We sell small runs of kitchen and office pieces through our own shops. We want an automated modular storage dispenser: a table-top cabinet that opens by itself for its owner and hands out coffee capsules.

1. Volume is 175 a year, in runs of 100, 50 and 25, each with its own body colour. It is a premium product, and looks come before cost.
2. It stands under wall cupboards. Shut, it may be 700 mm wide, 480 mm high and 250 mm deep, without the supply plug. Open, it may be 1,150 mm wide, but the front may not rise above 480 mm or come more than 30 mm forward.
3. It weighs at most 12 kg empty.
4. It holds at least 35 capsules of each of four kinds, in view (rim 37 mm, height 28 mm, 6 g). The next capsule is always within reach of two fingers, and none spill.
5. Each container draws out with at most 15 N and lifts away for filling. Shelves carrying 5 kg in all can replace the containers.
6. It knows its owner's face, in the dark too: people 1.5 to 1.9 m tall, 0.6 m from a 0.9 m worktop. The shut front shows no lens, handle or keyhole.
7. It opens within 3 s of recognition, 20 times a day for five years.
8. It presses a hand with at most 40 N, and reverses when a hand is in the opening.
9. Shut, the front withstands a 120 N pull anywhere along its edge, with or without power. Service staff can free it without power, but only after using a tool.
10. It bears 50 N on the top edge of the open front and 50 N on the cabinet's top. It doesn't tip on a 10 degree slope with all containers full and drawn out.
11. It works indoors and keeps out household dust. It runs on 12 V and at most 18 W.
12. The maker is a small sheet-metal and machining shop. It can't pay for plastic moulds, and one fitter builds each piece.

---

**What the worktop allows**

The front decides the layout. A door of the cabinet's height that lifts would need about twice that height, and the cupboards stop at 480 mm. Hinged doors 310 mm wide would swing far past the 30 mm allowed in front. The front therefore slides sideways.

One sliding door would travel about 418 mm, which takes 4.2 s at 100 mm/s. Two doors that part in the middle travel 209 mm each and take 2.1 s. I choose two doors, each 309.5 mm wide, on a body 620 mm wide and 424 mm high. Open, they span 1,038 mm, and their edges stand 1.5 mm outside the 416 mm opening.

**Hanging a door that is mostly outside**

An open door overlaps the body by only 100.5 mm. Rollers in a slot would need play, and 0.5 mm over a 55 mm wheelbase becomes 2.5 mm at the door's outer edge. Each door therefore hangs on two preloaded ball blocks, 38 mm apart, on one 575 mm profile rail that both doors share.

The 50 N hand acts 217 mm outside the middle of the blocks: 50 x 217 / 38 + 25 = 311 N. The door's own weight, estimated at 1.1 kg, brings this to about 350 N on a block rated 1.86 kN.

A steel hanger reaches through a 7 mm slot to the door. Two 3 mm dowels hold it square to the aluminium angle on the blocks, and the screws only draw the two together. A 120 N pull at the door's foot is harder on them: 120 x 406 / 38 = 1,280 N a dowel, or 181 MPa in shear. It also puts 120 x 397 / 38 = 1,250 N on a block, two thirds of its rating. The dowels drawn are unhardened (ISO 2338) and could yield, so they must become hardened ones (ISO 8734). The two M3 screws from carrier to hanger take 1,250 N each, more than friction holds, so dowels are needed there too. Hanger and angle are reamed together, so they must be replaced as a pair.

Below, two acetal rollers float with 0.5 mm each way between beads in the lower rail. They only stop the foot from swinging in and out.

**Rails, frame and skin**

Both rails are 6063 extrusions. A year needs about 110 m of each profile, and a die costs far less than a mould. The upper rail is an open trough, so guide and belt go in from above. A folded 1.5 mm fascia then closes it. A 2 mm aluminium frame ties the rails together and carries the drive and electronics.

The shell is a 3 mm ABS strip, bent hot, welded underneath and lacquered, so each run can have its colour. It weighs 1.3 kg. In 1.2 mm steel it would weigh 3.9 kg and take the cabinet past 12 kg.

Each door is a 4 mm acrylic skin bonded to an open 3 mm aluminium carrier. The skin overhangs its carrier, so the fitter sets the 1 mm seam with a gauge as he bonds it.

**One motor for both doors**

The doors are clamped to opposite runs of one 6 mm toothed belt, so they always move together. A 20-tooth pulley moves each door 40 mm a turn, and 150 rpm gives 100 mm/s. The gearmotor's 0.1 N m gives 0.1 / 0.00637 = 15.7 N at the belt. I allow 6 N for seals and guides, an estimate to be measured.

The belt is tensioned with 30 N at the idler, 15 N a run. At the 25 N current limit the slack run still holds 2.5 N. The pulley has its own shaft in two bearings, and an Oldham coupling passes only torque, so the gearbox carries no belt pull. Twenty openings a day, with 2.1 s to open and 4.2 s to shut, run the motor for about 13 hours a year, so a brushed one will do.

**Keeping it shut**

A motor limited to 25 N can't hold 120 N. A spring-returned solenoid therefore drops a brass fork behind a striker on each door. Prising the doors apart loads the fork and not the belt. Beside its thread the bridge is 7 mm deep with 2 mm of metal left: 120 x 13.6 / 16.3 + 120 / 14 = 109 MPa. Annealed C260 brass yields at about that, so the fork must be specified half-hard.

The solenoid pulls only 1.5 N, so the motor first presses the doors 0.3 mm together to unload the fork. A rod on the plunger ends inside the rear cover, behind six security screws.

**Seeing the owner, and hands**

A camera on a door would need a moving cable. Mine is infrared and stands behind the right cheek, looking through dark acrylic that passes infrared. It is aimed 25 degrees up and 20 degrees inward, through a clear cone of 60 degrees. The owners' eyes lie about 14 to 41 degrees above it, inside the cone. The satin lacquer is left off in two windows, which may show as glossier patches.

Fifteen light beams, 20 mm apart, cross the opening in front of the trays. A small fingertip can pass between two beams, or stay in front of them, and then the motor's current limit is what protects it, so that must reverse the doors too. Inertia adds to that force, so the controller shuts the doors at 50 mm/s, half the opening speed. That leaves a quarter of the energy and takes 4.2 s. The force at this speed has still to be measured, and the speed is set lower if it passes 40 N.

**Bins that feed but don't spill**

Each bin is cemented from laser-cut clear acrylic, with a 40 degree ramp down to an open tray. It holds about 3.3 litres above the ramp. At 50 cm3 a capsule, 35 take 1.8 litres.

The front pane ends 16 mm above the tray wall, across a tray 41.5 mm deep. That is a slope of 21 degrees, and I expect loose capsules to lie at 30 or more. A higher pane would feed more freely but let the heap over the wall. The price is a throat of 67 mm, less than two capsules wide, so the flow can pause or arch. The pane's lower edge must therefore become a flap that a finger can push inward to break an arch; its size has to be found with real capsules.

The bins slide on PTFE tape. Magnets on either side of the liner's 2 mm back hold each one home with about 8 N, clear of the doors. A stop catches the bin after 100 mm, and lifted 3 mm it comes out. The 3 mm ABS floor spans 139.5 mm from frame to back. Under 50 N spread over it, it sags about 0.9 mm, and more with creep. The dividers spring out to make room for shelves.

**Wiring, assembly and service**

No cable moves with a door. Leads join one board by keyed plugs, and those that cross the cabinet run up the liner and along its roof in saddles, away from the belt.

The fitter joins frame and rails, then adds guide, drive, belt and hangers from above and behind. The fascia, latch, camera, board and liner follow. He runs the mechanism on the bench before the shell slides on from behind.

With the rear cover off, motor, idler, camera, board and release rod can be reached. Belt, latch and light need the shell drawn off, which is six more screws, and the belt also needs the fascia lifted, another six.

The rear cover's vents are slots 3 mm wide, which alone would let dust straight in to the board. A 5 mm filter mat, 48 x 47 mm, is therefore stuck by its edge behind each field of slots. The field measures 36 x 35 mm, which leaves 6 mm of mat all round. The mats are changed with the cover off.

**Check against the brief**

The model below doesn't yet have the flap, the shelves or the stronger door joints, fork and foot guide, and all of these hold up its release.

1. Colours: met, with no plastic moulds. Volume: the fitter's hours for 175 cabinets have to be worked out. Cost: not costed.
2. Size: met, at 620 x 429 x 221 mm shut and 1,038 mm open. The doors move only sideways.
3. Mass: the pieces add up to about 11 kg, more than the 9.7 kg first estimated, to be weighed.
4. Capacity: met by volume. Reach: not met while the flow can arch. Spilling and reach: to be tested with the flap. The narrow throat is the weak spot.
5. Drawing force: 8 N for the magnets and 2 to 4 N of friction, to be tested. Shelves: not met. The floor bears 5 kg by calculation, with creep to be tested, but the shelves' number, heights, supports and sag have still to be worked out.
6. Sight lines: met if the wall cupboards reach at most about 140 mm past the doors, which the buyer must confirm. Recognition, and how plain the front looks: to be tested.
7. Opening: about 2.4 s with unlatching, met at rated speed. Five years' life: to be tested.
8. Hand force: 25 N at the current limit. The moving parts' inertia adds to it, so this is to be tested at the slower closing speed, with the reversing, and at full speed where an opening door can press a hand against a wall.
9. Pull of 120 N: open until dowels, fork, carrier joint and foot guide are changed, then to be tested with the ball guide. Forward at the foot's outer corner, it can put 120 x 270 / 55 + 60 = 650 N on one roller. Its 624 bearing has a static rating of at most about 500 N, so a stop behind the lower rail's face must take this load. Release without power: met.
10. Hand on the open front: guide met by calculation, door to be tested. Load on top: over the doors the fascia drops about 0.3 mm of the 1.7 mm free, met; the shell behind it is to be tested. Tipping: estimated at 12 degrees, to be tested. There is no wall fixing.
11. Dust: pile strips keep out dust but aren't a tight seal, and filter mats cover the rear vents. The mats also slow the air, so dust and the board's temperature are both to be tested. Power: not shown. The loads take 16.5 W with the motor at its current limit, before the board's losses, so the light must stay off while the solenoid draws.
12. Workshop: no moulds, met. Who makes the ABS, acrylic and PA12 parts must be settled. Reaming hangers and angles in pairs is an awkward job.

design.py (build123d, millimetres) builds the pieces and their assembly, and ends with product, the parts list, where each made piece names the folder of its shop programs. Its other words: bodies: what moves as one, the first standing still; joins: how the copies of a body hold; joints: a tree, each at 0 in the pose drawn; stops: copies that meet at the end of a range; couples: gears, screws, belts and cables; springs: their two ends; cables: drawn only; order: each copy with the way it comes from, and how far; show: about six seconds of the product at work; bends: pressed aside as the other moves; carries: the load of its use; yearly: how many are made in a year; spec: the ratings, loads, sizes and flows of such a product; drives: what moves each axis; tolerances: datums, sizes and fits that matter, by piece. Part 1 of 3:

FILE: design.py
"""Storage dispenser with two belt-driven sliding doors and four gravity bins for coffee capsules."""
import math

from build123d import *


# Body. y = 0 is the face of the rails.
WIDTH, HEIGHT, CORNER = 620, 424, 53
DEPTH = 210
WALL = 3
FOOT_D, FOOT_H, FOOT_X, FOOT_YS = 20, 5, 235, (12, 194)  # the front pair stands at the very edge, against tipping
MID = FOOT_H + HEIGHT / 2
FIT = 0.5  # between the shell and what slides into it
INNER_W, INNER_H, INNER_R = WIDTH - 2 * WALL, HEIGHT - 2 * WALL, CORNER - WALL
CHASSIS_W, CHASSIS_H = INNER_W - 2 * FIT, INNER_H - 2 * FIT
CLEAR_M25, CLEAR_M3, CLEAR_M4, PILOT = 2.8, 3.4, 4.5, 2.3
SINK_M3, SINK_M4, WASHER_T = 6.72, 8.96, 0.8  # heads to ISO 10642, washers to ISO 7089
INSERT_M3, INSERT_M4, CLINCH_M4, STANDOFF_D = 4, 5.6, 5.4, 4.2
EDGE_BREAK = 0.3  # at 45 degrees, on the cut edges of door carriers, rear cover, fascia and front frame; cut but not modelled

# Rear ring and service cover
RING_Y, RING_T, RING_BAND, RING_NOTCH = 197.5, 5, 22, 24
REBATE, RING_GAP = 1, 0.1  # the ring's seat is routed into the shell after bending
COVER_Y, COVER_T = RING_Y + RING_T, 1.2
COVER_SCREWS = [(x, s * (INNER_H - RING_BAND) / 2) for x in (-110, 110) for s in (1, -1)] + [(s * (INNER_W - RING_BAND) / 2, 0) for s in (1, -1)]
POWER_X, JACK_Z, JACK_HOLE, SWITCH_Z, SWITCH_HOLE = 258, 66, 8.2, 100, 20  # barrel socket 5.5 x 2.1 with an M8 neck
BUTTON_Z, BUTTON_HOLE, BUTTON_D, BUTTON_THREAD, BUTTON_DEPTH, BUTTON_TAB, BUTTON_TRAVEL = 136, 16.2, 16, 15, 26, 7, 2.5  # lit push button, M16 x 1
BUTTON_HEAD, BUTTON_NUT_AT, BUTTON_NUT_H = 18, 2, 3
VENT_L, VENT_W, VENT_PITCH, VENT_COUNT, VENT_ZS = 36, 3, 8, 5, (185, 340)
FILTER_LAP, FILTER_T = 6, 5  # a mat behind each field of vents, stuck down by its edge

# Rails. v runs from the middle of the slot toward the shell.
RAIL_OFFSET = 183.5
UPPER_Z, LOWER_Z = MID + RAIL_OFFSET, MID - RAIL_OFFSET
RAIL_HALF, RAIL_FACE = 25, 2
UPPER_EDGE, RAIL_LIP, FASCIA_LIP, LOWER_SLOT, LIP_CHAMFER = 18, -3, 4, 15, 0.5
SCORE_V, SCORE_DEPTH = -13.5, 0.7  # fine vee groove along the lower rail
RAIL_DEPTH, RAIL_SCREW_V, LOW_SCREW_V, RAIL_SCREW_XS = 54, 16.5, -8, (0, -110, 110, -220, 220)
# The lower rail is a channel with two beads for the rollers, a ledge for the liner's floor, and a flange that stands on the shell
CHANNEL, CHANNEL_END, RAIL_WALL, RAIL_FLANGE, LEDGE = 12, 20, 2, 6.5, 5
BEAD_Y, BEAD_R, BEAD_TIP = 12, 2, 9
SOLE_SCREWS, SOLE_TAP, SOLE_DRILL = [(s * 165, RAIL_DEPTH - RAIL_FLANGE / 2) for s in (1, -1)], 8.5, 10
# The upper rail is a trough, open above until the fascia goes on, with a milled seat and shoulder for the ball guide
TROUGH_V, TROUGH_T, RAIL_BACK = -14.5, 2.5, 4.5
SEAT_W, SHOULDER_W, SHOULDER_RISE, SEAT_STOCK = 12, 2.5, 1.2, 0.3
FASCIA_T, FASCIA_HALF, FASCIA_TAB, FASCIA_TAB_V, FASCIA_XS = 1.5, 255, 20, 11.5, (-190, -70, 70, 190)
# The fascia's lid lies on the rear wall. Its front stands on an ear at each end and on a post in the middle, where no hanger passes
BACK_TOP = RAIL_HALF - FASCIA_T
EAR_FROM, EAR_SCREW_X, EAR_SCREW_V = 280, 292.5, 2.5
STRUT_D, STRUT_L, STRUT_Y = 6, 35, 7
STRUT_V = BACK_TOP - STRUT_L

# Ball guide: one miniature profile rail, size 9, with two lightly preloaded blocks for each door
GUIDE_Y, GUIDE_V, GUIDE_L, GUIDE_PITCH, GUIDE_COUNT = 20, -9.5, 575, 20, 29
GUIDE_W, GUIDE_RAIL_H, GUIDE_WAIST, GUIDE_HOLE, GUIDE_HEAD, GUIDE_SINK = 9, 6.5, 7.4, 3.5, 6, 3.5
GUIDE_H, GUIDE_GAP, GUIDE_BLOCK_W, GUIDE_BLOCK_L, GUIDE_STEEL_L, GUIDE_HOLES, GUIDE_THREAD = 10, 2, 20, 28.9, 18.9, (10, 15), 3
GUIDE_XS, GUIDE_BASE = [(k - GUIDE_COUNT // 2) * GUIDE_PITCH for k in range(GUIDE_COUNT)], 38
BLOCK_TAPS = [(s * GUIDE_HOLES[0] / 2, t * GUIDE_HOLES[1] / 2) for s in (1, -1) for t in (1, -1)]
ANGLE_SCREWS = [(s * GUIDE_BASE / 2 + x, y) for s in (1, -1) for x, y in BLOCK_TAPS]

# Front frame and cheeks
FRAME_T, FRAME_TOP = 2, 22
FRAME_BACK = RAIL_DEPTH + FRAME_T
OPENING_X, FLOOR_Z, ROOF_Z = 208, 59, UPPER_Z - UPPER_EDGE
FRAME_WINDOW_X = 264
FRAME_WINDOWS = [(1, 56, 72, 118), (1, 42, 130, 248), (-1, 56, 72, 205), (-1, 56, 220, 355)]  # side, width, from z, to z
CHEEK_T, CHEEK_W, CHEEK_FOOT, CHEEK_H = 1.2, 98, 21, ROOF_Z - FLOOR_Z - FIT
CHEEK_Z, KEY_HOLE = FLOOR_Z + CHEEK_H / 2, 8
# A grid of beams crosses the whole opening, in front of the trays
BEAM_Y, BEAM_D, BEAM_PITCH, BEAM_COUNT, GRID_W, GRID_T, GRID_EDGE = 6.5, 3, 20, 15, 12, 5, 3.5
# Camera and lamp are aimed up and inward at the owner's face, and look out through openings of their own
CAMERA_X, CAMERA_Z, CAMERA_UP, CAMERA_IN, LAMP_DROP = 265, 338, 25, 20, 60
CAMERA_W, CAMERA_H, CAMERA_HOLES, CAMERA_REACH = 60, 20, 52, 38
LAMP_W, LAMP_H, LAMP_HOLES, LAMP_REACH = 32, 14, 24, 44
CAMERA_OPENING, CAMERA_LAP, CAMERA_PLATE_T, CAMERA_PLUG = (66, 84), 7, 2.5, (14, 10)
POST_D, POST_PILOT, BAFFLE_T = 11, 9, 2
# Each lens and the lamp has a clear cone of 60 degrees through the cheek's openings and the bare windows of the shut right door
EYE_R, EYES = 4, [(-11, 14, 48, 28), (-6, 9 - LAMP_DROP, 20, 20)]  # from the camera: x, z, width, height
DOOR_WINDOWS = [(-16, 21, 64, 46), (-11, 15 - LAMP_DROP, 36, 38)]  # likewise

# Pile strips keep dust out and are no tight seal. They are drawn at their free height: a shut door squeezes them 20 to 25 %
PILE_X, PILE_W, PILE_H = 300, 6, 5
WIPER_V, WIPER_L, MEETING_H = 17, 275, 4

# Liner
LINER_T, LINER_BACK_T = 3, 2
LINER_FRONT, LINER_REAR = RAIL_FACE + FIT, RING_Y - LINER_BACK_T
TAB_L, TAB_PLAY, LINER_TAB_YS = 24, 0.2, (80, 126, 172)
CLEAT_W, CLEAT_H, CLEAT_L, CLEAT_HOLE, FRONT_CLEAT_V, REAR_CLEAT_V = 22, 16, 20, 12, 140, 195  # each sits in a notch of the liner's side
CLEAT_X = OPENING_X + CLEAT_W / 2
LIGHT_Y, LIGHT_SLOT_L, LIGHT_SLOT_W, DIFFUSER_L, DIFFUSER_W, DIFFUSER_T, LED_BAR_L = 96, 80, 8, 408, 20, 2, 400
ROOF_TOP = ROOF_Z + LINER_T
LOOM_Y, LOOM_PITCH, LOOM_LIFT, LOOM_SLOT = 130, 3.2, 8, (24, 9)  # six cables side by side
SADDLE_XS, SADDLE_ZS = (160, 60, -60, -160), {1: (350, 280), -1: (320, 220)}
GLIDE_W, GLIDE_T, GLIDE_X = 8, 0.25, 45.5  # PTFE tape under and over the sides of each bin

# Bins: d runs back from the tray wall, h up from the underside
BIN_COUNT, BIN_PITCH, BIN_W, BIN_H, BIN_T = 4, 105, 98, 321, 2.5
BIN_D = 186
BIN_Y, BIN_Z, BIN_INSIDE = LINER_REAR - BIN_D, FLOOR_Z + GLIDE_T, BIN_W - 2 * BIN_T
BIN_XS = [(k - (BIN_COUNT - 1) / 2) * BIN_PITCH for k in range(BIN_COUNT)]
TRAY_D, TRAY_H, SHOULDER_H, SHOULDER_R = 44, 72, 88, 12
OUTLET_H = SHOULDER_H  # the front ends at the sides' shoulder: low enough to keep the heap behind the tray wall, high enough to let capsules through
FINGER_D, FINGER_H = 28, 274
# The sides are the runners: the heel leads them in, and the top falls to the rear, so that a bin which tips doesn't wedge
RUNNER, HEEL_L, HEEL_H, BIN_RELIEF = 3.5, 8, 3, 6
RAMP_D, RAMP_ANGLE = 53, 40
RAMP_FOOT, RAMP_RUN = RUNNER + BIN_T, BIN_D - BIN_T - RAMP_D
RAMP_TOP = RAMP_FOOT + RAMP_RUN * math.tan(math.radians(RAMP_ANGLE))
# Two braces tie the sides under the ramp. The front one meets a stop on the liner's floor before the bin overbalances; lifted over it, the bin comes out.
# The rear one carries a magnet and lies against the liner's back; its mate, bonded on behind that wall, holds the bin home through it with 8 N
BRACE_H, BRACE_LIFT, BIN_DRAW, BIN_LIFT = 20, 0.5, 100, 3
STOP_W, STOP_L, STOP_H, STOP_NOSE, STOP_TAB, STOP_Y = 60, 9, 3, 0.4, (30, 3), 12
STOP_TAB_AT = -3.5
BRACE_D, CATCH_H = STOP_Y + BIN_DRAW - BIN_Y, RUNNER + BRACE_H / 2
DIVIDER_T, DIVIDER_BAR, DIVIDER_POST, DIVIDER_HEAD, DIVIDER_NOSE_R = 5, 9, 18, 84, 4
DIVIDER_TAB, DIVIDER_FLOOR_TABS, DIVIDER_ROOF_TAB = 16, (50, 170), 66
DIVIDER_BEVEL, DIVIDER_LEAD = 1.5, 30  # both faces of the front edge are bevelled, to lead the bins in
DIVIDER_XS = [x + BIN_PITCH / 2 for x in BIN_XS[:-1]]

# Capsules: half profile (r, z) from the foil; each lies at x, d with its nose raised and swung by two angles
CAPSULE = [(18.5, 0), (18.5, 1), (15, 1), (12, 21), (9.5, 25.5), (5, 28)]
FOIL_R, FOIL_T = 17.5, 0.3
CAPSULE_COLOURS = {"Purple capsule": "#5b2d86", "Green capsule": "#4c7a34", "Blue capsule": "#1f62a8", "Orange capsule": "#d9481f"}
CAPSULE_LIES = [(-27.5, 42, 2, -2), (9, 59, 26, 160), (-27.5, 71.5, 0, 0), (3.5, 83.5, -77, 176), (-27.5, 98, 9, 5),
                (31.5, 106, -34, 86), (10, 122.5, 6, -3), (-24, 126.5, -4, 0), (27, 149, 9, 4), (-23.5, 155, -2, 0)]

# Doors: open, their edges and meeting strips stand outside the liner's walls
SEAM, TRAVEL, OVERRUN = 1, 209, 2
DOOR_W, DOOR_T = (WIDTH - SEAM) / 2, 4
DOOR_X = SEAM / 2 + TRAVEL  # inner edge of an open door
DOOR_GAP, CARRIER_T, CARRIER_INSET, CARRIER_BAR, CARRIER_BAND = 4, 3, 2.5, 18, 44
CARRIER_MARGIN = 2  # the skin overhangs its carrier, so that it can be shifted to set the seam
CARRIER_KNEE = (100, 170)  # the wide band in front of the carriage tapers between these

# Lower carriages: z runs back from the seat of the door carrier
CARRIAGE_AT, CARRIAGE_L, CARRIAGE_BAR, WEB_T, WEB_L, WEB_HALF = 40, 72, 12, 4.6, 7, 23.5
CARRIAGE_X = CARRIAGE_AT + TRAVEL
AXLE_X, DOOR_SCREW_X = 27.5, 19
ROLLER_BEARING, SHIM_T = (4, 13, 5), 2  # 624
ROLLER_D, ROLLER_W, ROLLER_BORE, ROLLER_LIP_D, ROLLER_CHAMFER, GROOVE_R = 21.5, 7, 12.92, 11, 0.3, 2.05
GUIDE_PLAY = 1  # the rollers only keep the door's foot from swinging in and out, and float between the beads
ROLLER_AT = BEAD_Y + DOOR_GAP + ROLLER_W / 2
ROLLER_SEAT = ROLLER_AT - CARRIAGE_BAR - SHIM_T

# Hangers: two dowels hold each square to its angle and carry the door's moment; the screws only draw the two together.
# The dowels' holes are reamed through hanger and angle at once, and the two stay a pair
DOWEL_D, DOWEL_L, DOWEL_X, DOWEL_PRESS, DOWEL_SLIP, DOWEL_MOUTH = 3, 8, 19, 2.99, 3.01, 3.6
HANGER_L, HANGER_T, HANGER_WEB, HANGER_BAR, HANGER_TOP, LEVEL_X, LEVEL_V = 70, 10.5, 6.5, (18, 12), 14.7, 30.5, 11
ANGLE_W, ANGLE_H, ANGLE_T = 25, 12, 3
ANGLE_FRONT = HANGER_T - DOOR_GAP - GUIDE_Y
STRIKER_T, STRIKER_LAND, STRIKER_RAMP, STRIKER_NOTCH = 2.5, 2, 30, 3.75
STRIKER_V = GUIDE_V + GUIDE_H
ANGLE_V = STRIKER_V + STRIKER_T
CLAMP_AT, CLAMP_L, CLAMP_W, CLAMP_SCREW_Y, CLAMP_CAP_T, CLAMP_PASS = -5, 16, 16.5, 6, 1.5, (7.5, 4)
CLAMP_CHANNEL, CLAMP_GROOVE, CLAMP_SQUEEZE = 8, (7.7, 1.5), 0.08  # a tooth's half-round groove: length, width; the cap squeezes the belt's back by an eighth
MAGNET_D, MAGNET_T, MAGNET_SEAT, MAGNET_AT = 10, 3, 10.2, (-25, 17.5)
REED_MAGNET_T = 8  # the reed switches' magnet is flush with the striker's top, under the belt, and hangs down behind the ball block
BLOCK_X, BLOCK_L, BLOCK_H, BLOCK_SCREW, BLOCK_SEAT, BLOCK_HEAD = 289, 11, 16.5, 6, 5, 6.2
BUFFER_H_AT, BUFFER_D, BUFFER_STEM, BUFFER_BARB, BUFFER_GRIP = 12.75, 5, 3, 4, 2
BUFFER_H = BLOCK_X - CARRIAGE_X - HANGER_L / 2 - OVERRUN

# Belt drive: GT2, 2 mm pitch, 6 wide
PULLEY_X, BELT_Y, BELT_W, BELT_PITCH, PULLEY_TEETH = 265, 40.5, 6, 2, 20
PITCH_R = PULLEY_TEETH * BELT_PITCH / (2 * math.pi)
BELT_BACK, BELT_LAND = 0.376, 0.254
BELT_TOOTH = [(0.216, 0.706), (0.481, 0.471), (0.68, 0)]
CLAMP_FOOT = PITCH_R + BELT_BACK + CLAMP_CAP_T
BELT_V = ANGLE_V + CLAMP_FOOT
BELT_Z = UPPER_Z + BELT_V
CLAMP_SCREWS = [(CLAMP_AT, BELT_Y - GUIDE_Y + s * CLAMP_SCREW_Y) for s in (1, -1)]
PULLEY_FACE, PULLEY_FLANGE_D, PULLEY_FLANGE_T, PULLEY_HUB_L, PULLEY_WINDOW = 7, 16, 1, 7, 18
SHAFT_D, SHAFT_FLAT, SHAFT_L, MOTOR_PILOT, MOTOR_HOLES = 4, 3.5, 12, 7, 17  # face of a 25 mm gearmotor
GEARBOX_D, GEARBOX_L, CAN_D, CAN_L = 25, 21, 24.4, 31
# The pulley runs on a shaft of its own in two bearings, so the gearmotor gives only torque. Places are outward and up from the pulley.
DRIVE_BEARING, BEARING_FLANGE_D, BEARING_FLANGE_T, BEARING_PRESS = (6, 15, 5), 17, 1.2, 0.01  # F696
HOUSING_T, HOUSING_TOP, HOUSING_H, HOUSING_IN, HOUSING_OUT, HOUSING_MITRE, LEAD_IN = 14, 11, 35, 30, 16, 30, 0.3
HOUSING_SCREWS, MOTOR_POSTS = [(-24, RAIL_SCREW_V - BELT_V), (12, LOW_SCREW_V - BELT_V)], [(-19, -8), (-2, -19)]
DRIVE_D, DRIVE_FLAT, DRIVE_FLAT_L, COLLAR_D, CLIP_GROOVE_D, CLIP_GROOVE_W = 6, 5.5, 6, 8, 5, 0.75  # groove for DIN 6799, 5
COUPLING_D, COUPLING_L, COUPLING_BORE, MOTOR_POST_L, BRACKET_T = 16, 18, 7, 30, 3
POST_FLATS, POST_THREAD, POST_PITCH, POST_UNDERCUT = 7, 8, 0.7, 1.05
MOTOR_Y = FRAME_BACK + HOUSING_T + MOTOR_POST_L + BRACKET_T
COUPLING_Y = MOTOR_Y - SHAFT_L + COUPLING_BORE - COUPLING_L
# along the drive shaft, back from its front end
DRIVE_Y, COLLAR_AT = BELT_Y - PULLEY_FACE / 2 - PULLEY_FLANGE_T, PULLEY_FACE + 2 * PULLEY_FLANGE_T + PULLEY_HUB_L
JOURNAL_AT, DRIVE_L = FRAME_BACK - BEARING_FLANGE_T - DRIVE_Y, COUPLING_Y + COUPLING_BORE - DRIVE_Y
END_FLOAT = 0.15  # between the rear bearing and the clip; the block is faced to its thickness within 0.03
GROOVE_AT = JOURNAL_AT + HOUSING_T + 2 * BEARING_FLANGE_T + END_FLOAT
MOTOR_OUTLINE = [(-25, -13, 4), (-25, -2, 6), (-9, 11, 8), (5, 11, 6), (14, 3, 6), (14, -10, 6), (3, -25, 4), (-9, -25, 4)]
# The idler slides inward until the belt passes over a flange; a spring balance in the hook hole then draws it out with 30 N.
IDLER_SLACK, TENSION, HOOK_AT, HOOK_D = 5, 2, (11, -6), 4
IDLER_OUTLINE = [(-23, -2, 6), (-23, 11, 3), (2, 11, 8), (16, 0, 8), (16, -25, 4), (-4, -25, 4)]
IDLER_SCREWS = [(-16, RAIL_SCREW_V - BELT_V), (4, LOW_SCREW_V - BELT_V)]
IDLER_BEARING, IDLER_SHOULDER, SPACER_D, IDLER_SHIM_T = (5, 10, 4), 20, 6.5, 0.5  # MR105; spacer and shim touch only its inner ring
SPACER_L = IDLER_SHOULDER - 2 * IDLER_BEARING[2] - IDLER_SHIM_T

# Latch and end switches. One solenoid in the middle works a fork, which drops a prong behind the striker of each door
LATCH_V, LATCH_STROKE, BOLT_D, BOLT_NECK, BOLT_STUD = STRIKER_V + STRIKER_T / 2, 5, 5.5, 1, 6
FORK_T, FORK_BRIDGE, PRONG_X, PRONG_W, PRONG_L, PRONG_BEVEL, PRONG_WINDOW = 5, 7, 20, 5.5, 11.5, 2.5, 10.5
LATCH_Z = UPPER_Z + LATCH_V
BOLT_PLAY, LATCH_SET = 0.2, 1  # between prong and striker when the doors are shut; the bracket's slots share it out between both doors
NUDGE = 0.3  # the motor presses the shut doors together by this, which takes their load off the fork before it is drawn
CATCH_AT = PRONG_X - CARRIAGE_AT - PRONG_W / 2 - BOLT_PLAY
LATCH_T, LATCH_W, LATCH_RISE, LATCH_GUIDE, LATCH_SCREWS = 1.5, 82, 5, (5.9, 6), 68
LATCH_LEDGE, LATCH_LEG, LATCH_LEG_W = 12, 54, 24
SOLENOID_Y, SOLENOID_L, SOLENOID_W, SOLENOID_H, SOLENOID_T, SOLENOID_AXIS, SOLENOID_HOLES = FRAME_BACK + 35, 30, 16, 14, 1.2, 7.9, 15
CLIP_AT, CLIP_T, PIN_D, PIN_OUT, PIN_THREAD = SOLENOID_Y - FRAME_BACK - LATCH_T - FORK_BRIDGE - BOLT_NECK, 0.6, 2, 6, 5
ROD_D, ROD_L, ROD_GRIP, ROD_TAP, ROD_DRILL, ROD_CHAMFER = 4, 89, 3, 6, 8, 0.4  # drawn back, it still ends inside the cover
ROD_Y = SOLENOID_Y + SOLENOID_L / 2 + PIN_OUT - PIN_THREAD
ROD_GUIDE_Y, ROD_GUIDE_W, ROD_GUIDE_TAB, ROD_HOLE = 170, 16, 10, 6
REED_XS, REED_HOLES, REED_V, REED_FLANGE = [-CARRIAGE_AT - MAGNET_AT[0] - x for x in (0, TRAVEL)], 14, 7, 3
REEDS = list(zip(REED_XS, (10.5, 0)))  # x and v; the closed switch stands above the latch bracket
REED_SCREWS = [(x + s * REED_HOLES / 2, v + REED_V) for x, v in REEDS for s in (1, -1)]

# Main board: seen from behind, about its middle
BOARD_X, BOARD_Z, BOARD_W, BOARD_H, BOARD_T, BOARD_R, BOARD_STANDOFF = 264, 190, 70, 120, 1.6, 3, 10
BOARD_Y = RAIL_DEPTH + BOARD_STANDOFF
BOARD_HOLE, BOARD_HOLES = 3.2, [(u, v) for u in (-29, 29) for v in (-54, -5, 54)]
SOCKETS = {"power": (-14, -53), "motor": (-13, 53), "face": (8, 53), "light": (26, 42), "latch": (26, 33), "closed": (26, 24), "open": (26, 15), "emitter": (26, 6),
           "receiver": (12, -53), "lamp": (-28, 9), "button": (-15, -12)}
# Sockets that take the same plug have the same pin-out: a swapped lead meets the same rail on the same pin
JST = {"PH": (2, 6), "XH": (2.5, 7), "VH": (3.96, 11)}  # pitch and height of each series
SOCKET_SERIES = dict.fromkeys(SOCKETS, "XH") | dict.fromkeys(("face", "closed", "open", "emitter"), "PH") | {"power": "VH"}

UP = (Align.CENTER, Align.CENTER, Align.MIN)
DOWN = (Align.CENTER, Align.CENTER, Align.MAX)


def facing_front(x, y, z):
    return Plane((x, y, z), x_dir=(1, 0, 0), z_dir=(0, -1, 0)).location


def facing_rear(x, y, z):
    return Plane((x, y, z), x_dir=(-1, 0, 0), z_dir=(0, 1, 0)).location


def facing_side(x, y, z, side=1):
    return Plane((x, y, z), x_dir=(0, side, 0), z_dir=(side, 0, 0)).location


def outline(corners):
    """A face through corners (x, y) or (x, y, radius)."""
    with BuildSketch(mode=Mode.PRIVATE) as shape:
        with BuildLine():
            Polyline([c[:2] for c in corners], close=True)
        make_face()
        for x, y, *radius in corners:
            if radius:
                fillet(shape.vertices().sort_by_distance((x, y, 0))[0], radius[0])
    return shape.sketch


def turned(profile):
    """A half section (r, z) in the plane XZ, ready to revolve."""
    return Plane.XZ * outline(profile)


# ---------------------------------------------------------------- shell


def make_shell():
    with BuildPart() as shell:
        with BuildSketch():
            RectangleRounded(WIDTH, HEIGHT, CORNER)
            RectangleRounded(INNER_W, INNER_H, INNER_R, mode=Mode.SUBTRACT)
        extrude(amount=DEPTH)
        with BuildSketch(Plane.XY.offset(RING_Y)):
            add(ring_seat(0))
        extrude(amount=DEPTH - RING_Y, mode=Mode.SUBTRACT)
        with Locations([Location((x, -HEIGHT / 2, y), (90, 0, 0)) for x, y in SOLE_SCREWS]):
            CounterSinkHole(CLEAR_M3 / 2, SINK_M3 / 2, WALL, counter_sink_angle=90)
    return shell.part


def ring_seat(play):
    grow = REBATE - play
    with BuildSketch(mode=Mode.PRIVATE) as seat:
        RectangleRounded(INNER_W + 2 * grow, INNER_H + 2 * grow, INNER_R + grow)
    return seat.sketch


def make_rear_ring():
    """Lies on the shoulder of the shell's rebate; its notch lets two fingers reach the release rod."""
    with BuildPart() as ring:
        with BuildSketch():
            add(ring_seat(RING_GAP))
            RectangleRounded(INNER_W - 2 * RING_BAND, INNER_H - 2 * RING_BAND, INNER_R - RING_BAND, mode=Mode.SUBTRACT)
            with Locations(COVER_SCREWS):
                Circle(INSERT_M3 / 2, mode=Mode.SUBTRACT)
            with Locations((0, LATCH_Z - MID)):
                Circle(RING_NOTCH / 2, mode=Mode.SUBTRACT)
        extrude(amount=RING_T)
        with Locations((0, 0, RING_T)), GridLocations(2 * CLEAT_X, 2 * REAR_CLEAT_V, 2, 2):
            CounterSinkHole(CLEAR_M4 / 2, SINK_M4 / 2, counter_sink_angle=90)
    return ring.part


def make_rear_cover():
    with BuildPart() as cover:
        with BuildSketch():
            add(ring_seat(FIT))
            with Locations(COVER_SCREWS):
                Circle(CLEAR_M3 / 2, mode=Mode.SUBTRACT)
            for z, d in ((JACK_Z, JACK_HOLE), (SWITCH_Z, SWITCH_HOLE), (BUTTON_Z, BUTTON_HOLE)):
                with Locations((-POWER_X, z - MID)):
                    Circle(d / 2, mode=Mode.SUBTRACT)
            with Locations([(-POWER_X, z - MID) for z in VENT_ZS]), GridLocations(0, VENT_PITCH, 1, VENT_COUNT):
                SlotOverall(VENT_L, VENT_W, mode=Mode.SUBTRACT)
        extrude(amount=COVER_T)
    return cover.part


# ---------------------------------------------------------------- frame and rails

# Threads and windows in the upper rail's rear wall, as x and v
UPPER_SCREWS = [(x, LOW_SCREW_V) for x in RAIL_SCREW_XS[1:]]
LATCH_TAPS = [(s * LATCH_SCREWS / 2, LATCH_V) for s in (1, -1)]
HOUSING_TAPS = [(PULLEY_X + u, BELT_V + w) for u, w in HOUSING_SCREWS]
IDLER_TAPS = [(-PULLEY_X - u, BELT_V + w) for u, w in IDLER_SCREWS]
UPPER_TAPS = UPPER_SCREWS + LATCH_TAPS + HOUSING_TAPS + IDLER_TAPS + [(x, RAIL_SCREW_V) for x in FASCIA_XS]
UPPER_WINDOWS = [(PULLEY_X, BELT_V, PULLEY_WINDOW), (-PULLEY_X, BELT_V, PULLEY_WINDOW), (PRONG_X, LATCH_V, PRONG_WINDOW), (-PRONG_X, LATCH_V, PRONG_WINDOW)]
SEAT_TAPS = sorted(GUIDE_XS + [s * (BLOCK_X + BLOCK_SCREW) for s in (1, -1)])
CAMERA_SCREWS = [(0, s * (CAMERA_OPENING[1] / 2 + CAMERA_LAP) - LAMP_DROP / 2) for s in (1, -1)]
CLINCH_NUTS = [(CAMERA_X + x, CAMERA_Z + z) for x, z in CAMERA_SCREWS]
BOARD_POSTS = [(BOARD_X - u, BOARD_Z + v) for u, v in BOARD_HOLES]
FRONT_CLEATS = [(s * CLEAT_X, CHEEK_Z + t * FRONT_CLEAT_V) for s in (1, -1) for t in (1, -1)]
REAR_CLEATS = [(s * CLEAT_X, MID + t * REAR_CLEAT_V) for s in (1, -1) for t in (1, -1)]
FRAME_SEATS = [(x, z, CLINCH_M4) for x, z in CLINCH_NUTS] + [(x, z, STANDOFF_D) for x, z in BOARD_POSTS]
FRAME_SEATS += [(PULLEY_X, BELT_Z, BEARING_FLANGE_D + 0.2)]  # the pilot for the drive's front bearing


def chassis_outline(edge):
    """What slides into the shell, as x and a height that ends at edge."""
    with BuildSketch(mode=Mode.PRIVATE) as shape:
        with Locations((0, edge)):
            RectangleRounded(CHASSIS_W, CHASSIS_H + FIT, INNER_R, align=(Align.CENTER, Align.MAX))
    return shape.sketch


def make_front_frame():
    """Stands on the floor of the shell; x and y of the piece are x and z of the product."""
    holes = [(x, UPPER_Z + v, CLEAR_M4) for x, v in UPPER_TAPS] + [(x, LOWER_Z - RAIL_SCREW_V, CLEAR_M4) for x in RAIL_SCREW_XS]
    holes += [(x, z, CLEAR_M4) for x, z in FRONT_CLEATS] + [(x, UPPER_Z + v, CLEAR_M3) for x, v in REED_SCREWS]
    holes += [(x, UPPER_Z + v, d) for x, v, d in UPPER_WINDOWS[1:]] + FRAME_SEATS
    low, high = FLOOR_Z - LINER_T, ROOF_TOP + FIT
    with BuildPart() as frame:
        with BuildSketch():
            add(chassis_outline(UPPER_Z + RAIL_HALF))
            with Locations((0, UPPER_Z + FRAME_TOP)):
                Rectangle(WIDTH, RAIL_HALF, align=(Align.CENTER, Align.MIN), mode=Mode.SUBTRACT)
            with Locations((0, (low + high) / 2)):
                Rectangle(2 * OPENING_X, high - low, mode=Mode.SUBTRACT)
            for side, width, z0, z1 in FRAME_WINDOWS:
                with Locations((side * FRAME_WINDOW_X, (z0 + z1) / 2)):
                    RectangleRounded(width, z1 - z0, 8, mode=Mode.SUBTRACT)
            with Locations((CAMERA_X, CAMERA_Z - LAMP_DROP / 2)):
                RectangleRounded(*CAMERA_OPENING, 2, mode=Mode.SUBTRACT)
            for x, z, d in holes:
                with Locations((x, z)):
                    Circle(d / 2, mode=Mode.SUBTRACT)
        extrude(amount=FRAME_T)
    return frame.part


CAMERA_AT, AIM = facing_front(CAMERA_X, FRAME_BACK, CAMERA_Z), Rot(0, -CAMERA_IN, 0) * Rot(-CAMERA_UP, 0, 0)
CAMERA_SEAT, LAMP_SEAT = Pos(0, 0, CAMERA_REACH) * AIM, Pos(0, -LAMP_DROP, LAMP_REACH) * AIM
POST_SEATS = [seat * Pos(s * pitch / 2, 0) for seat, pitch in ((CAMERA_SEAT, CAMERA_HOLES), (LAMP_SEAT, LAMP_HOLES)) for s in (1, -1)]


def camera_post(seat):
    """Stands square on the plate, and is cut off and drilled along the aim."""
    x, y, z = (seat * Pos(0, 0, -POST_PILOT / 2)).position
    with BuildPart(mode=Mode.PRIVATE) as post:
        with Locations((x, y)):
            Cylinder(POST_D / 2, z + POST_D, align=UP)
        split(bisect_by=Plane(seat), keep=Keep.BOTTOM)
        with Locations(seat):
            Cylinder(PILOT / 2, POST_PILOT, align=DOWN, mode=Mode.SUBTRACT)
    return post.part


def make_camera_plate():
    """Carries face module and lamp through the frame's window, so that they come out from behind; between them a baffle reaches to the cheek."""
    width, height = CAMERA_OPENING
    posts = [camera_post(seat) for seat in POST_SEATS]
    with BuildPart() as plate:
        with BuildSketch():
            with Locations((0, -LAMP_DROP / 2)):
                RectangleRounded(width, height + 4 * CAMERA_LAP - 2, 4)
            with Locations((0, 0), (0, -LAMP_DROP)):
                RectangleRounded(*CAMERA_PLUG, 2, mode=Mode.SUBTRACT)
            with Locations(CAMERA_SCREWS):
                Circle(CLEAR_M4 / 2, mode=Mode.SUBTRACT)
        extrude(amount=-CAMERA_PLATE_T)
        with Locations((0, -LAMP_DROP / 2)):
            Box(width - 2, BAFFLE_T, FRAME_BACK - CHEEK_T - FIT, align=UP)
        add(posts)
    return plate.part


def lower_section():
    """The extrusion in (y, v)."""
    out, back, step, sole, shelf = CHANNEL + RAIL_WALL, CHANNEL_END + RAIL_WALL, RAIL_DEPTH - RAIL_FLANGE, RAIL_HALF + FIT, LOWER_Z - FLOOR_Z + LINER_T
    skin = outline([(0, -RAIL_HALF, 0.5), (RAIL_FACE, -RAIL_HALF, 0.5), (RAIL_FACE, shelf), (RAIL_FACE + LEDGE, shelf, 1), (RAIL_FACE + LEDGE, shelf + RAIL_WALL, 0.5),
                    (RAIL_FACE, shelf + RAIL_WALL, 0.5), (RAIL_FACE, -out, 0.5), (back, -out, 1), (back, CHANNEL, 1), (RAIL_DEPTH, CHANNEL, 1), (RAIL_DEPTH, sole, 0.5),
                    (step, sole, 0.5), (step, out, 1), (RAIL_FACE, out, 1), (RAIL_FACE, RAIL_HALF, 0.5), (0, RAIL_HALF, 0.5)])
    with BuildSketch(mode=Mode.PRIVATE) as section:
        add(skin)
        with Locations(((RAIL_FACE + CHANNEL_END) / 2, 0)):
            RectangleRounded(CHANNEL_END - RAIL_FACE, 2 * CHANNEL, 0.5, mode=Mode.SUBTRACT)
        for s in (1, -1):
            with Locations((BEAD_Y, s * (BEAD_TIP + BEAD_R))):
                Circle(BEAD_R)
            with Locations((BEAD_Y, s * (BEAD_TIP + 1.5 * BEAD_R))):
                Rectangle(2 * BEAD_R, BEAD_R)
    return section.sketch


def upper_section(stock=0):
    """The extrusion in (y, v); stock is what the cutter takes off seat and shoulder."""
    wall, floor, shoulder = RAIL_DEPTH - RAIL_BACK, TROUGH_V + TROUGH_T, GUIDE_Y + GUIDE_W / 2
    return outline([(0, -UPPER_EDGE, 0.5), (RAIL_FACE, -UPPER_EDGE, 0.5), (RAIL_FACE, TROUGH_V, 0.5), (RAIL_DEPTH, TROUGH_V, 1), (RAIL_DEPTH, BACK_TOP, 0.5), (wall, BACK_TOP, 0.5),
                    (wall, floor, 1), (shoulder + SHOULDER_W, floor, 1), (shoulder + SHOULDER_W, GUIDE_V + SHOULDER_RISE, 0.5), (shoulder - stock, GUIDE_V + SHOULDER_RISE),
                    (shoulder - stock, GUIDE_V + stock), (shoulder - SEAT_W, GUIDE_V + stock), (shoulder - SEAT_W, STRUT_V, 1), (RAIL_FACE, STRUT_V, 1),
                    (RAIL_FACE, RAIL_LIP, 0.5), (0, RAIL_LIP, 0.5)])


def make_upper_rail():
    section, ends = Plane.YZ * upper_section(), Plane.XZ * chassis_outline(RAIL_HALF)
    with BuildPart() as upper:
        extrude(section, amount=WIDTH / 2, both=True)
        extrude(ends, amount=RAIL_DEPTH, dir=(0, 1, 0), mode=Mode.INTERSECT)
        with BuildSketch(Plane.XZ.offset(-RAIL_DEPTH)):
            for x, v, d in [(*tap, 4) for tap in UPPER_TAPS] + [(*tap, 3) for tap in REED_SCREWS] + UPPER_WINDOWS:  # M4, M3 and windows
                with Locations((x, v)):
                    Circle(d / 2)
        extrude(amount=RAIL_BACK, mode=Mode.SUBTRACT)
        with Locations([(x, GUIDE_Y, GUIDE_V) for x in SEAT_TAPS]):
            Hole(1.5, GUIDE_V - TROUGH_V)  # M3
        with Locations(Location((0, STRUT_Y, TROUGH_V), (180, 0, 0))):
            CounterSinkHole(CLEAR_M3 / 2, SINK_M3 / 2, STRUT_V - TROUGH_V, counter_sink_angle=90)
    return upper.part


def make_lower_rail():
    lip, slot = LOWER_SLOT / 2 + LIP_CHAMFER, LOWER_SLOT / 2
    section, ends = Plane.YZ * lower_section(), Plane.XZ * chassis_outline(RAIL_HALF + FIT)
    cut = Plane.YZ * outline([(0, -lip), (LIP_CHAMFER, -slot), (RAIL_FACE + 1, -slot), (RAIL_FACE + 1, slot), (LIP_CHAMFER, slot), (0, lip)])
    score = Plane.YZ * outline([(0, SCORE_V - SCORE_DEPTH), (SCORE_DEPTH, SCORE_V), (0, SCORE_V + SCORE_DEPTH)])
    with BuildPart() as lower:
        extrude(section, amount=WIDTH / 2, both=True)
        extrude(ends, amount=RAIL_DEPTH, dir=(0, 1, 0), mode=Mode.INTERSECT)
        extrude(cut, amount=WIDTH / 2, both=True, mode=Mode.SUBTRACT)
        extrude(score, amount=WIDTH / 2, both=True, mode=Mode.SUBTRACT)
        with Locations([facing_rear(x, RAIL_DEPTH, RAIL_SCREW_V) for x in RAIL_SCREW_XS]):
            Hole(2, RAIL_FLANGE)  # M4
        with Locations([(x, y, RAIL_HALF + FIT) for x, y in SOLE_SCREWS]):
            Hole(1.5, SOLE_TAP)  # M3
            Hole(1.25, SOLE_DRILL)
    return lower.part


FASCIA_EDGE, FASCIA_WING = FRAME_BACK - FASCIA_T - 1, RAIL_HALF - 2 * FASCIA_T - 0.5


def fascia_face():
    """The band above the slot, in (x, v), as far up as it is flat; an ear closes each end of the slot."""
    with BuildSketch(mode=Mode.PRIVATE) as face:
        add(chassis_outline(RAIL_HALF))
        with Locations((0, RAIL_LIP)):
            Rectangle(WIDTH, FASCIA_WING - RAIL_LIP, align=(Align.CENTER, Align.MIN), mode=Mode.INTERSECT)
            RectangleRounded(2 * EAR_FROM, 2 * (FASCIA_LIP - RAIL_LIP), FASCIA_T, mode=Mode.SUBTRACT)
        with Locations((0, EAR_SCREW_V)), GridLocations(2 * EAR_SCREW_X, 0, 2, 1):
            Circle(CLEAR_M3 / 2, mode=Mode.SUBTRACT)
    return face.sketch


def make_fascia():
    """The upper half of the rail's face, and the lid of its trough; four tabs hook behind the frame, and the ears are screwed to the end blocks."""
    t, top, back = FASCIA_T, RAIL_HALF, FRAME_BACK + FASCIA_T
    section = Plane.YZ * outline([(0, FASCIA_LIP), (t, FASCIA_LIP), (t, top - t, t), (FRAME_BACK, top - t, t), (FRAME_BACK, FASCIA_TAB_V), (back, FASCIA_TAB_V), (back, top, 2 * t), (0, top, 2 * t)])
    face = Plane.XZ * fascia_face()
    with BuildPart() as fascia:
        extrude(section, amount=FASCIA_HALF, both=True)
        extrude(face, amount=t, dir=(0, 1, 0))
        with BuildSketch():
            with Locations((0, FASCIA_EDGE)):
                Rectangle(WIDTH, FASCIA_TAB, align=(Align.CENTER, Align.MIN))
            with Locations([(x, back) for x in FASCIA_XS]):
                Rectangle(FASCIA_TAB, 2 * FASCIA_TAB, mode=Mode.SUBTRACT)
        extrude(amount=top, mode=Mode.SUBTRACT)
        with Locations([facing_rear(x, back, RAIL_SCREW_V) for x in FASCIA_XS]):
            Hole(CLEAR_M4 / 2, t)
    return fascia.part


def cheek(side):
    """Closes the front of a side bay: face, jamb and foot. The origin is the jamb's front edge at half height."""
    t, r = CHEEK_T, CHEEK_T
    section = outline([(side * x, *rest) for x, *rest in [(CHEEK_W, 0), (0, 0, r + t), (0, RAIL_DEPTH, r + t), (CHEEK_FOOT, RAIL_DEPTH), (CHEEK_FOOT, RAIL_DEPTH - t), (t, RAIL_DEPTH - t, r), (t, t, r), (CHEEK_W, t)]])
    screws = [(side * (CLEAT_X - OPENING_X), s * FRONT_CLEAT_V) for s in (1, -1)]
    with BuildPart() as panel:
        extrude(section, amount=CHEEK_H / 2, both=True)
        with Locations([facing_front(x, 0, z) for x, z in screws]):
            Hole(KEY_HOLE / 2, t)  # for the hexagon key
        with Locations([facing_rear(x, RAIL_DEPTH, z) for x, z in screws]):
            Hole(CLEAR_M4 / 2, t)
        with Locations(facing_side(0, BEAM_Y, 0, -side)), GridLocations(0, BEAM_PITCH, 1, BEAM_COUNT):
            Hole(BEAM_D / 2, t)
        if side > 0:
            with BuildSketch(Plane.XZ):
                for x, z, width, height in EYES:
                    with Locations((CAMERA_X - OPENING_X + x, CAMERA_Z - CHEEK_Z + z)):
                        RectangleRounded(width, height, EYE_R)
            extrude(amount=-t, mode=Mode.SUBTRACT)
    return panel.part


def make_right_cheek():
    return cheek(1)


def make_left_cheek():
    return cheek(-1)


# ---------------------------------------------------------------- liner


def liner_deck(divider_tabs, roof):
    """Floor or roof: a tongue through the frame, tabs for the sides and slots for what stands in it."""
    with BuildPart() as deck:
        with BuildSketch():
            for half, front in ((OPENING_X, FRAME_BACK), (OPENING_X - FIT, LINER_FRONT)):
                with Locations((0, front)):
                    Rectangle(2 * half, LINER_REAR - front, align=(Align.CENTER, Align.MIN))
            with Locations([(0, y) for y in LINER_TAB_YS]):
                Rectangle(2 * (OPENING_X + LINER_T), TAB_L)
            with Locations([(x, BIN_Y + d) for x in DIVIDER_XS for d in divider_tabs]):
                Rectangle(DIVIDER_T + TAB_PLAY, DIVIDER_TAB + TAB_PLAY, mode=Mode.SUBTRACT)
            if roof:
                with Locations([(x, LIGHT_Y) for x in BIN_XS]):
                    SlotOverall(LIGHT_SLOT_L, LIGHT_SLOT_W, mode=Mode.SUBTRACT)
                with Locations((0, ROD_GUIDE_Y)):
                    Rectangle(ROD_GUIDE_TAB + TAB_PLAY, LINER_T + TAB_PLAY, mode=Mode.SUBTRACT)
            else:
                with Locations([(x, STOP_Y + STOP_TAB_AT) for x in BIN_XS]):
                    Rectangle(*(size + 2 * TAB_PLAY for size in STOP_TAB), mode=Mode.SUBTRACT)
        extrude(amount=LINER_T)
    return deck.part


def make_liner_floor():
    return liner_deck(DIVIDER_FLOOR_TABS, roof=False)


def make_liner_roof():
    return liner_deck([DIVIDER_ROOF_TAB], roof=True)

def make_liner_side():
    """Runs on to the shell above and below, as a bulkhead; x and y of the piece are y and z of the product."""
    with BuildPart() as side:
        with BuildSketch():
            with Locations((FRAME_BACK, FOOT_H + WALL)):
                Rectangle(RING_Y - FRAME_BACK, INNER_H - FIT, align=Align.MIN)
            with Locations([(y, z) for y in LINER_TAB_YS for z in (FLOOR_Z - LINER_T / 2, ROOF_Z + LINER_T / 2)]):
                Rectangle(TAB_L + TAB_PLAY, LINER_T + TAB_PLAY, mode=Mode.SUBTRACT)
            with Locations([(FRAME_BACK, z) for _, z in FRONT_CLEATS[:2]] + [(RING_Y, z) for _, z in REAR_CLEATS[:2]]):
                Rectangle(2 * CLEAT_L, CLEAT_H + TAB_PLAY, mode=Mode.SUBTRACT)
            with Locations((LOOM_Y, ROOF_TOP + LOOM_LIFT + 1)):
                SlotOverall(*LOOM_SLOT, mode=Mode.SUBTRACT)
        extrude(amount=LINER_T)
    return side.part


def panel(width, length, thickness, magnets=()):
    with BuildPart() as plate:
        with BuildSketch():
            Rectangle(width, length, align=(Align.CENTER, Align.MIN))
            if magnets:
                with Locations(magnets):
                    Circle(MAGNET_SEAT / 2, mode=Mode.SUBTRACT)
        extrude(amount=thickness)
    return plate.part


def make_liner_back():
    return panel(2 * OPENING_X, ROOF_TOP - FLOOR_Z + LINER_T, LINER_BACK_T)


def make_bin_stop():
    """A bin that goes in rides over its slope; the origin is the foot of its upright face."""
    wedge = Plane.YZ * outline([(0, 0), (0, STOP_H), (-STOP_H / 2, STOP_H), (-STOP_L, STOP_NOSE), (-STOP_L, 0)])
    with BuildPart() as stop:
        extrude(wedge, amount=STOP_W / 2, both=True)
        with Locations((0, STOP_TAB_AT)):
            Box(*STOP_TAB, LINER_T - TAB_PLAY, align=DOWN)
    return stop.part


def make_cleat():
    with BuildPart() as cleat:
        Box(CLEAT_W, CLEAT_H, CLEAT_L, align=DOWN)
        Hole(INSERT_M4 / 2, CLEAT_HOLE)
    return cleat.part


def divider_front(edges):
    """Of the edges round one face, those that look to the front."""
    return [e for e in edges if (e @ 0.5).X < TRAY_D + 1 and (e @ 0.5).Y > (0 if (e @ 0.5).X < DIVIDER_NOSE_R else TRAY_H + DIVIDER_NOSE_R)]


def divider_blank():
    bar, top = DIVIDER_BAR, ROOF_Z - FLOOR_Z
    shape = outline([(0, 0), (BIN_D - 1, 0), (BIN_D - 1, bar, 3), (bar, bar, 4), (bar, TRAY_H - 6, 3), (TRAY_D + DIVIDER_POST, SHOULDER_H - 6, SHOULDER_R + bar), (TRAY_D + DIVIDER_POST, top - bar, 4),
                     (DIVIDER_HEAD, top - bar, 3), (DIVIDER_HEAD, top), (TRAY_D, top), (TRAY_D, SHOULDER_H, SHOULDER_R), (0, TRAY_H, DIVIDER_NOSE_R)])
    with BuildSketch(mode=Mode.PRIVATE) as blank:
        add(shape)
        with Locations([(d, 0) for d in DIVIDER_FLOOR_TABS] + [(DIVIDER_ROOF_TAB, top)]):
            Rectangle(DIVIDER_TAB, 2 * LINER_T)
    return blank.sketch


def make_divider():
    """Follows the front edge of the bins, and guides them along the floor; bowed sideways, it comes out of its slots."""
    blank = divider_blank()
    with BuildPart() as divider:
        extrude(blank, amount=DIVIDER_T, dir=(0, 0, 1))
        for end in (0, -1):
            face = divider.faces().sort_by(Axis.Z)[end]
            chamfer(divider_front(face.edges()), DIVIDER_BEVEL / math.tan(math.radians(DIVIDER_LEAD)), DIVIDER_BEVEL, reference=face)
    return divider.part


def make_rod_guide():
    """Stands in a slot of the roof; the origin is the rod's axis."""
    rise = LATCH_Z - ROOF_TOP
    with BuildPart() as guide:
        with BuildSketch():
            Circle(ROD_GUIDE_W / 2)
            Rectangle(ROD_GUIDE_W, rise, align=(Align.CENTER, Align.MAX))
            Rectangle(ROD_GUIDE_TAB, rise + LINER_T, align=(Align.CENTER, Align.MAX))
            Circle(ROD_HOLE / 2, mode=Mode.SUBTRACT)
        extrude(amount=LINER_T)
    return guide.part


def make_diffuser():
    with BuildPart() as diffuser:
        with BuildSketch():
            RectangleRounded(DIFFUSER_L, DIFFUSER_W, 2)
        extrude(amount=DIFFUSER_T)
    return diffuser.part


# ---------------------------------------------------------------- bins


def make_bin_side():
    shape = outline([(0, 0), (BIN_D - HEEL_L, 0), (BIN_D, HEEL_H), (BIN_D, BIN_H - BIN_RELIEF), (TRAY_D + BIN_T, BIN_H), (TRAY_D, BIN_H),
                     (TRAY_D, SHOULDER_H, SHOULDER_R), (BIN_T, TRAY_H), (0, TRAY_H)])
    with BuildPart() as side:
        extrude(shape, amount=BIN_T, dir=(0, 0, 1))
    return side.part


def make_bin_front():
    with BuildPart() as front:
        with BuildSketch():
            Rectangle(BIN_INSIDE, BIN_H - OUTLET_H, align=(Align.CENTER, Align.MIN))
            with Locations((0, FINGER_H - OUTLET_H)):
                Circle(FINGER_D / 2, mode=Mode.SUBTRACT)
        extrude(amount=BIN_T)
    return front.part


def make_bin_back():
    return panel(BIN_INSIDE, BIN_H - BIN_RELIEF - RAMP_TOP, BIN_T)


def make_bin_ramp():
    return panel(BIN_INSIDE, RAMP_RUN / math.cos(math.radians(RAMP_ANGLE)), BIN_T)


def make_bin_floor():
    return panel(BIN_INSIDE, RAMP_D, BIN_T)


def make_tray_wall():
    return panel(BIN_INSIDE, TRAY_H - RAMP_FOOT, BIN_T)


def make_bin_brace():
    return panel(BIN_INSIDE, BRACE_H, BIN_T, [(0, BRACE_H / 2)])


def make_capsule():
    section = turned([(0, 0), *CAPSULE[:3], (*CAPSULE[3], 6), (*CAPSULE[4], 5), CAPSULE[5], (0, CAPSULE[5][1])])
    with BuildPart() as capsule:
        revolve(section, Axis.Z)
    return capsule.part


def make_capsule_foil():
    with BuildPart() as foil:
        Cylinder(FOIL_R, FOIL_T, align=DOWN)
    return foil.part


def capsule_place(x, d, lift, swing):
    """Lowers a capsule until it lies on the bin's floor or ramp."""
    lift, swing, slope = map(math.radians, (lift, swing, RAMP_ANGLE))
    nose = Vector(-math.sin(swing) * math.cos(lift), math.cos(swing) * math.cos(lift), math.sin(lift))

    def reach(normal):
        along = nose.dot(normal)
        return max(r * math.sqrt(1 - along ** 2) - z * along for r, z in [(FOIL_R, -FOIL_T), *CAPSULE])

    on_ramp = (d - RAMP_D) * math.tan(slope) + reach(Vector(0, -math.sin(slope), math.cos(slope))) / math.cos(slope)
    return Plane((x, d, RAMP_FOOT + max(on_ramp, reach(Vector(0, 0, 1)))), z_dir=nose).location


# ---------------------------------------------------------------- doors and carriages


def door_windows():
    """The two patches on the right door's face that stay free of lacquer; they stand before camera and lamp when it is shut."""
    with BuildSketch(mode=Mode.PRIVATE) as windows:
        for x, z, width, height in DOOR_WINDOWS:
            with Locations((CAMERA_X + x - SEAM / 2, CAMERA_Z + z - MID)):
                RectangleRounded(width, height, EYE_R)
    return windows.sketch


def make_door():
    """Polished dark acrylic that passes infrared. Its face has a clear satin lacquer, but for the right door's two windows"""
    shape = outline([(0, -HEIGHT / 2), (DOOR_W, -HEIGHT / 2, CORNER), (DOOR_W, HEIGHT / 2, CORNER), (0, HEIGHT / 2)])
    with BuildPart() as door:
        extrude(shape, amount=DOOR_T, dir=(0, 0, 1))
    return door.part


CARRIER_SCREWS = [(CARRIAGE_AT - SEAM / 2 + s * DOOR_SCREW_X, t * RAIL_OFFSET) for t in (1, -1) for s in (1, -1)]


def make_door_carrier():
    x0, x1, top, bar = CARRIER_INSET, DOOR_W - CARRIER_MARGIN, HEIGHT / 2 - CARRIER_MARGIN, CARRIER_BAR
    rim = outline([(x0, -top, 1), (x1, -top, CORNER - CARRIER_MARGIN), (x1, top, CORNER - CARRIER_MARGIN), (x0, top, 1)])
    half = [(x0 + bar, top - CARRIER_BAND, 10), (CARRIER_KNEE[0], top - CARRIER_BAND, 30), (CARRIER_KNEE[1], top - bar, 30), (x1 - bar, top - bar, CORNER - CARRIER_MARGIN - bar)]
    window = outline([(x, -y, r) for x, y, r in half] + half[::-1])
    with BuildPart() as carrier:
        with BuildSketch():
            add(rim)
            add(window, mode=Mode.SUBTRACT)
        extrude(amount=CARRIER_T)
        with Locations([(x, y, CARRIER_T) for x, y in CARRIER_SCREWS]):
            CounterSinkHole(CLEAR_M3 / 2, SINK_M3 / 2, counter_sink_angle=90)
    return carrier.part


def make_carriage():
    """A tee bar: its web passes the lower rail's slot, its flange carries the rollers."""
    with BuildPart() as carriage:
        Box(2 * WEB_HALF, WEB_T, WEB_L, align=UP)
        with Locations((0, 0, WEB_L)):
            Box(CARRIAGE_L, CARRIAGE_BAR, CARRIAGE_BAR - WEB_L, align=UP)
        with Locations((0, 0, CARRIAGE_BAR)):
            with GridLocations(2 * DOOR_SCREW_X, 0, 2, 1):
                Hole(1.5)  # M3
            with GridLocations(2 * AXLE_X, 0, 2, 1):
                Hole(2)  # M4
    return carriage.part


def make_guide_roller():
    """Pressed on its bearing, lip toward the carriage: lip and carriage keep it from creeping off either way."""
    r, bore, c = ROLLER_D / 2, ROLLER_BORE / 2, ROLLER_CHAMFER
    section = turned([(bore + c, 0), (r - c, 0), (r, c), (r, ROLLER_W - c), (r - c, ROLLER_W), (ROLLER_LIP_D / 2, ROLLER_W), (ROLLER_LIP_D / 2, ROLLER_SEAT), (bore, ROLLER_SEAT), (bore, c)])
    with BuildPart() as tyre:
        revolve(section, Axis.Z)
        with BuildSketch(Plane.XZ):
            with Locations((BEAD_TIP - GUIDE_PLAY / 2 + 2 * GROOVE_R, ROLLER_W / 2)):
                SlotCenterToCenter(2 * GROOVE_R, 2 * GROOVE_R)
        revolve(axis=Axis.Z, mode=Mode.SUBTRACT)
    return tyre.part


def make_hanger():
    """Its web passes the upper slot to the door carrier; its flange is dowelled and screwed to the angle on the ball blocks."""
    with BuildPart() as hanger:
        Box(2 * WEB_HALF, WEB_T, HANGER_WEB, align=UP)
        with Locations((0, HANGER_TOP, HANGER_WEB)):
            Box(HANGER_L, HANGER_BAR[0], HANGER_T - HANGER_WEB, align=(Align.CENTER, Align.MAX, Align.MIN))
        with Locations((0, 0, HANGER_T)), GridLocations(2 * DOOR_SCREW_X, 0, 2, 1):
            Hole(1.5)  # M3
        with Locations((0, LEVEL_V, HANGER_T)), GridLocations(2 * LEVEL_X, 0, 2, 1):
            Hole(2)  # M4
        with Locations((0, LEVEL_V, HANGER_T)), GridLocations(2 * DOWEL_X, 0, 2, 1):
            CounterSinkHole(DOWEL_PRESS / 2, DOWEL_MOUTH / 2, counter_sink_angle=90)
    return hanger.part


def make_hanger_angle():
    """The origin lies on the striker, over the middle of the guide."""
    with BuildPart() as angle:
        with Locations((0, ANGLE_FRONT, 0)):
            for width, height in ((ANGLE_W, ANGLE_T), (ANGLE_T, ANGLE_H)):
                Box(HANGER_L, width, height, align=(Align.CENTER, Align.MIN, Align.MIN))
        with Locations([(x, y, ANGLE_T) for x, y in ANGLE_SCREWS]):
            Hole(CLEAR_M3 / 2, ANGLE_T)
        with Locations(facing_front(0, ANGLE_FRONT, LEVEL_V - ANGLE_V)):
            with GridLocations(2 * LEVEL_X, 0, 2, 1):
                Hole(CLEAR_M4 / 2, ANGLE_T)
            with GridLocations(2 * DOWEL_X, 0, 2, 1):
                CounterSinkHole(DOWEL_SLIP / 2, DOWEL_MOUTH / 2, ANGLE_T, counter_sink_angle=90)
    return angle.part


def make_striker():
    """Lies on both ball blocks; x points outward. A prong of the fork climbs the ramp and drops behind the catch; on the left door the plate is turned over and holds the magnet."""
    half, front, body, edge = HANGER_L / 2, ANGLE_FRONT + FIT, ANGLE_FRONT + ANGLE_W, BELT_Y - GUIDE_Y + CLAMP_W / 2
    crest, notch = CATCH_AT - STRIKER_LAND, edge - STRIKER_NOTCH
    shape = outline([(-half, front, 1), (half, front, 1), (half, body, 1), (CLAMP_AT + CLAMP_L / 2, body, 2), (CLAMP_AT + CLAMP_L / 2, edge, 1), (CLAMP_AT - CLAMP_L / 2, edge, 1),
                     (CLAMP_AT - CLAMP_L / 2, notch, 0.5), (CATCH_AT, notch, 0.5), (CATCH_AT, edge), (crest, edge, 2), (-half, edge - (half + crest) * math.tan(math.radians(STRIKER_RAMP)), 2)])
    with BuildPart() as striker:
        with BuildSketch():
            add(shape)
            for places, d in ((ANGLE_SCREWS, CLEAR_M3), (CLAMP_SCREWS, 2.5), ([MAGNET_AT], MAGNET_SEAT)):  # the clamp's are M2.5
                with Locations(places):
                    Circle(d / 2, mode=Mode.SUBTRACT)
        extrude(amount=STRIKER_T)
    return striker.part


CLAMP_LAND, CLAMP_SHOULDER = PITCH_R - BELT_LAND + CLAMP_SQUEEZE, CLAMP_FOOT - CLAMP_CAP_T
CLAMP_TEETH = CLAMP_L // BELT_PITCH + 1


def make_belt_clamp():
    """A toothed jaw astride the free run. The cap lands on its two shoulders, which take the screws' force and keep the other run's teeth in the grooves. The origin lies midway between the runs."""
    length, width = CLAMP_GROOVE
    with BuildPart(mode=Mode.PRIVATE) as groove:
        with BuildSketch():
            SlotOverall(length, width, rotation=90)
            Rectangle(width, length, align=(Align.MIN, Align.CENTER), mode=Mode.INTERSECT)
        revolve(axis=Axis.Y)
    with BuildPart() as clamp:
        with BuildSketch(Plane.XY.offset(-CLAMP_FOOT)):
            Rectangle(CLAMP_L, CLAMP_W)
            with GridLocations(0, 2 * CLAMP_SCREW_Y, 1, 2):
                Circle(CLEAR_M25 / 2, mode=Mode.SUBTRACT)
        extrude(amount=CLAMP_FOOT + CLAMP_SHOULDER)
        with Locations((0, 0, -CLAMP_FOOT)):
            Box(CLAMP_L, *CLAMP_PASS, align=UP, mode=Mode.SUBTRACT)
        with Locations((0, 0, CLAMP_LAND)):
            Box(CLAMP_L, CLAMP_CHANNEL, CLAMP_SHOULDER - CLAMP_LAND, align=UP, mode=Mode.SUBTRACT)
            with GridLocations(BELT_PITCH, 0, CLAMP_TEETH, 1):
                add(groove.part, mode=Mode.SUBTRACT)
    return clamp.part


def make_clamp_cap():
    with BuildPart() as cap:
        with BuildSketch():
            RectangleRounded(CLAMP_L, CLAMP_W, 1)
            with GridLocations(0, 2 * CLAMP_SCREW_Y, 1, 2):
                Circle(CLEAR_M25 / 2, mode=Mode.SUBTRACT)
        extrude(amount=CLAMP_CAP_T)
    return cap.part
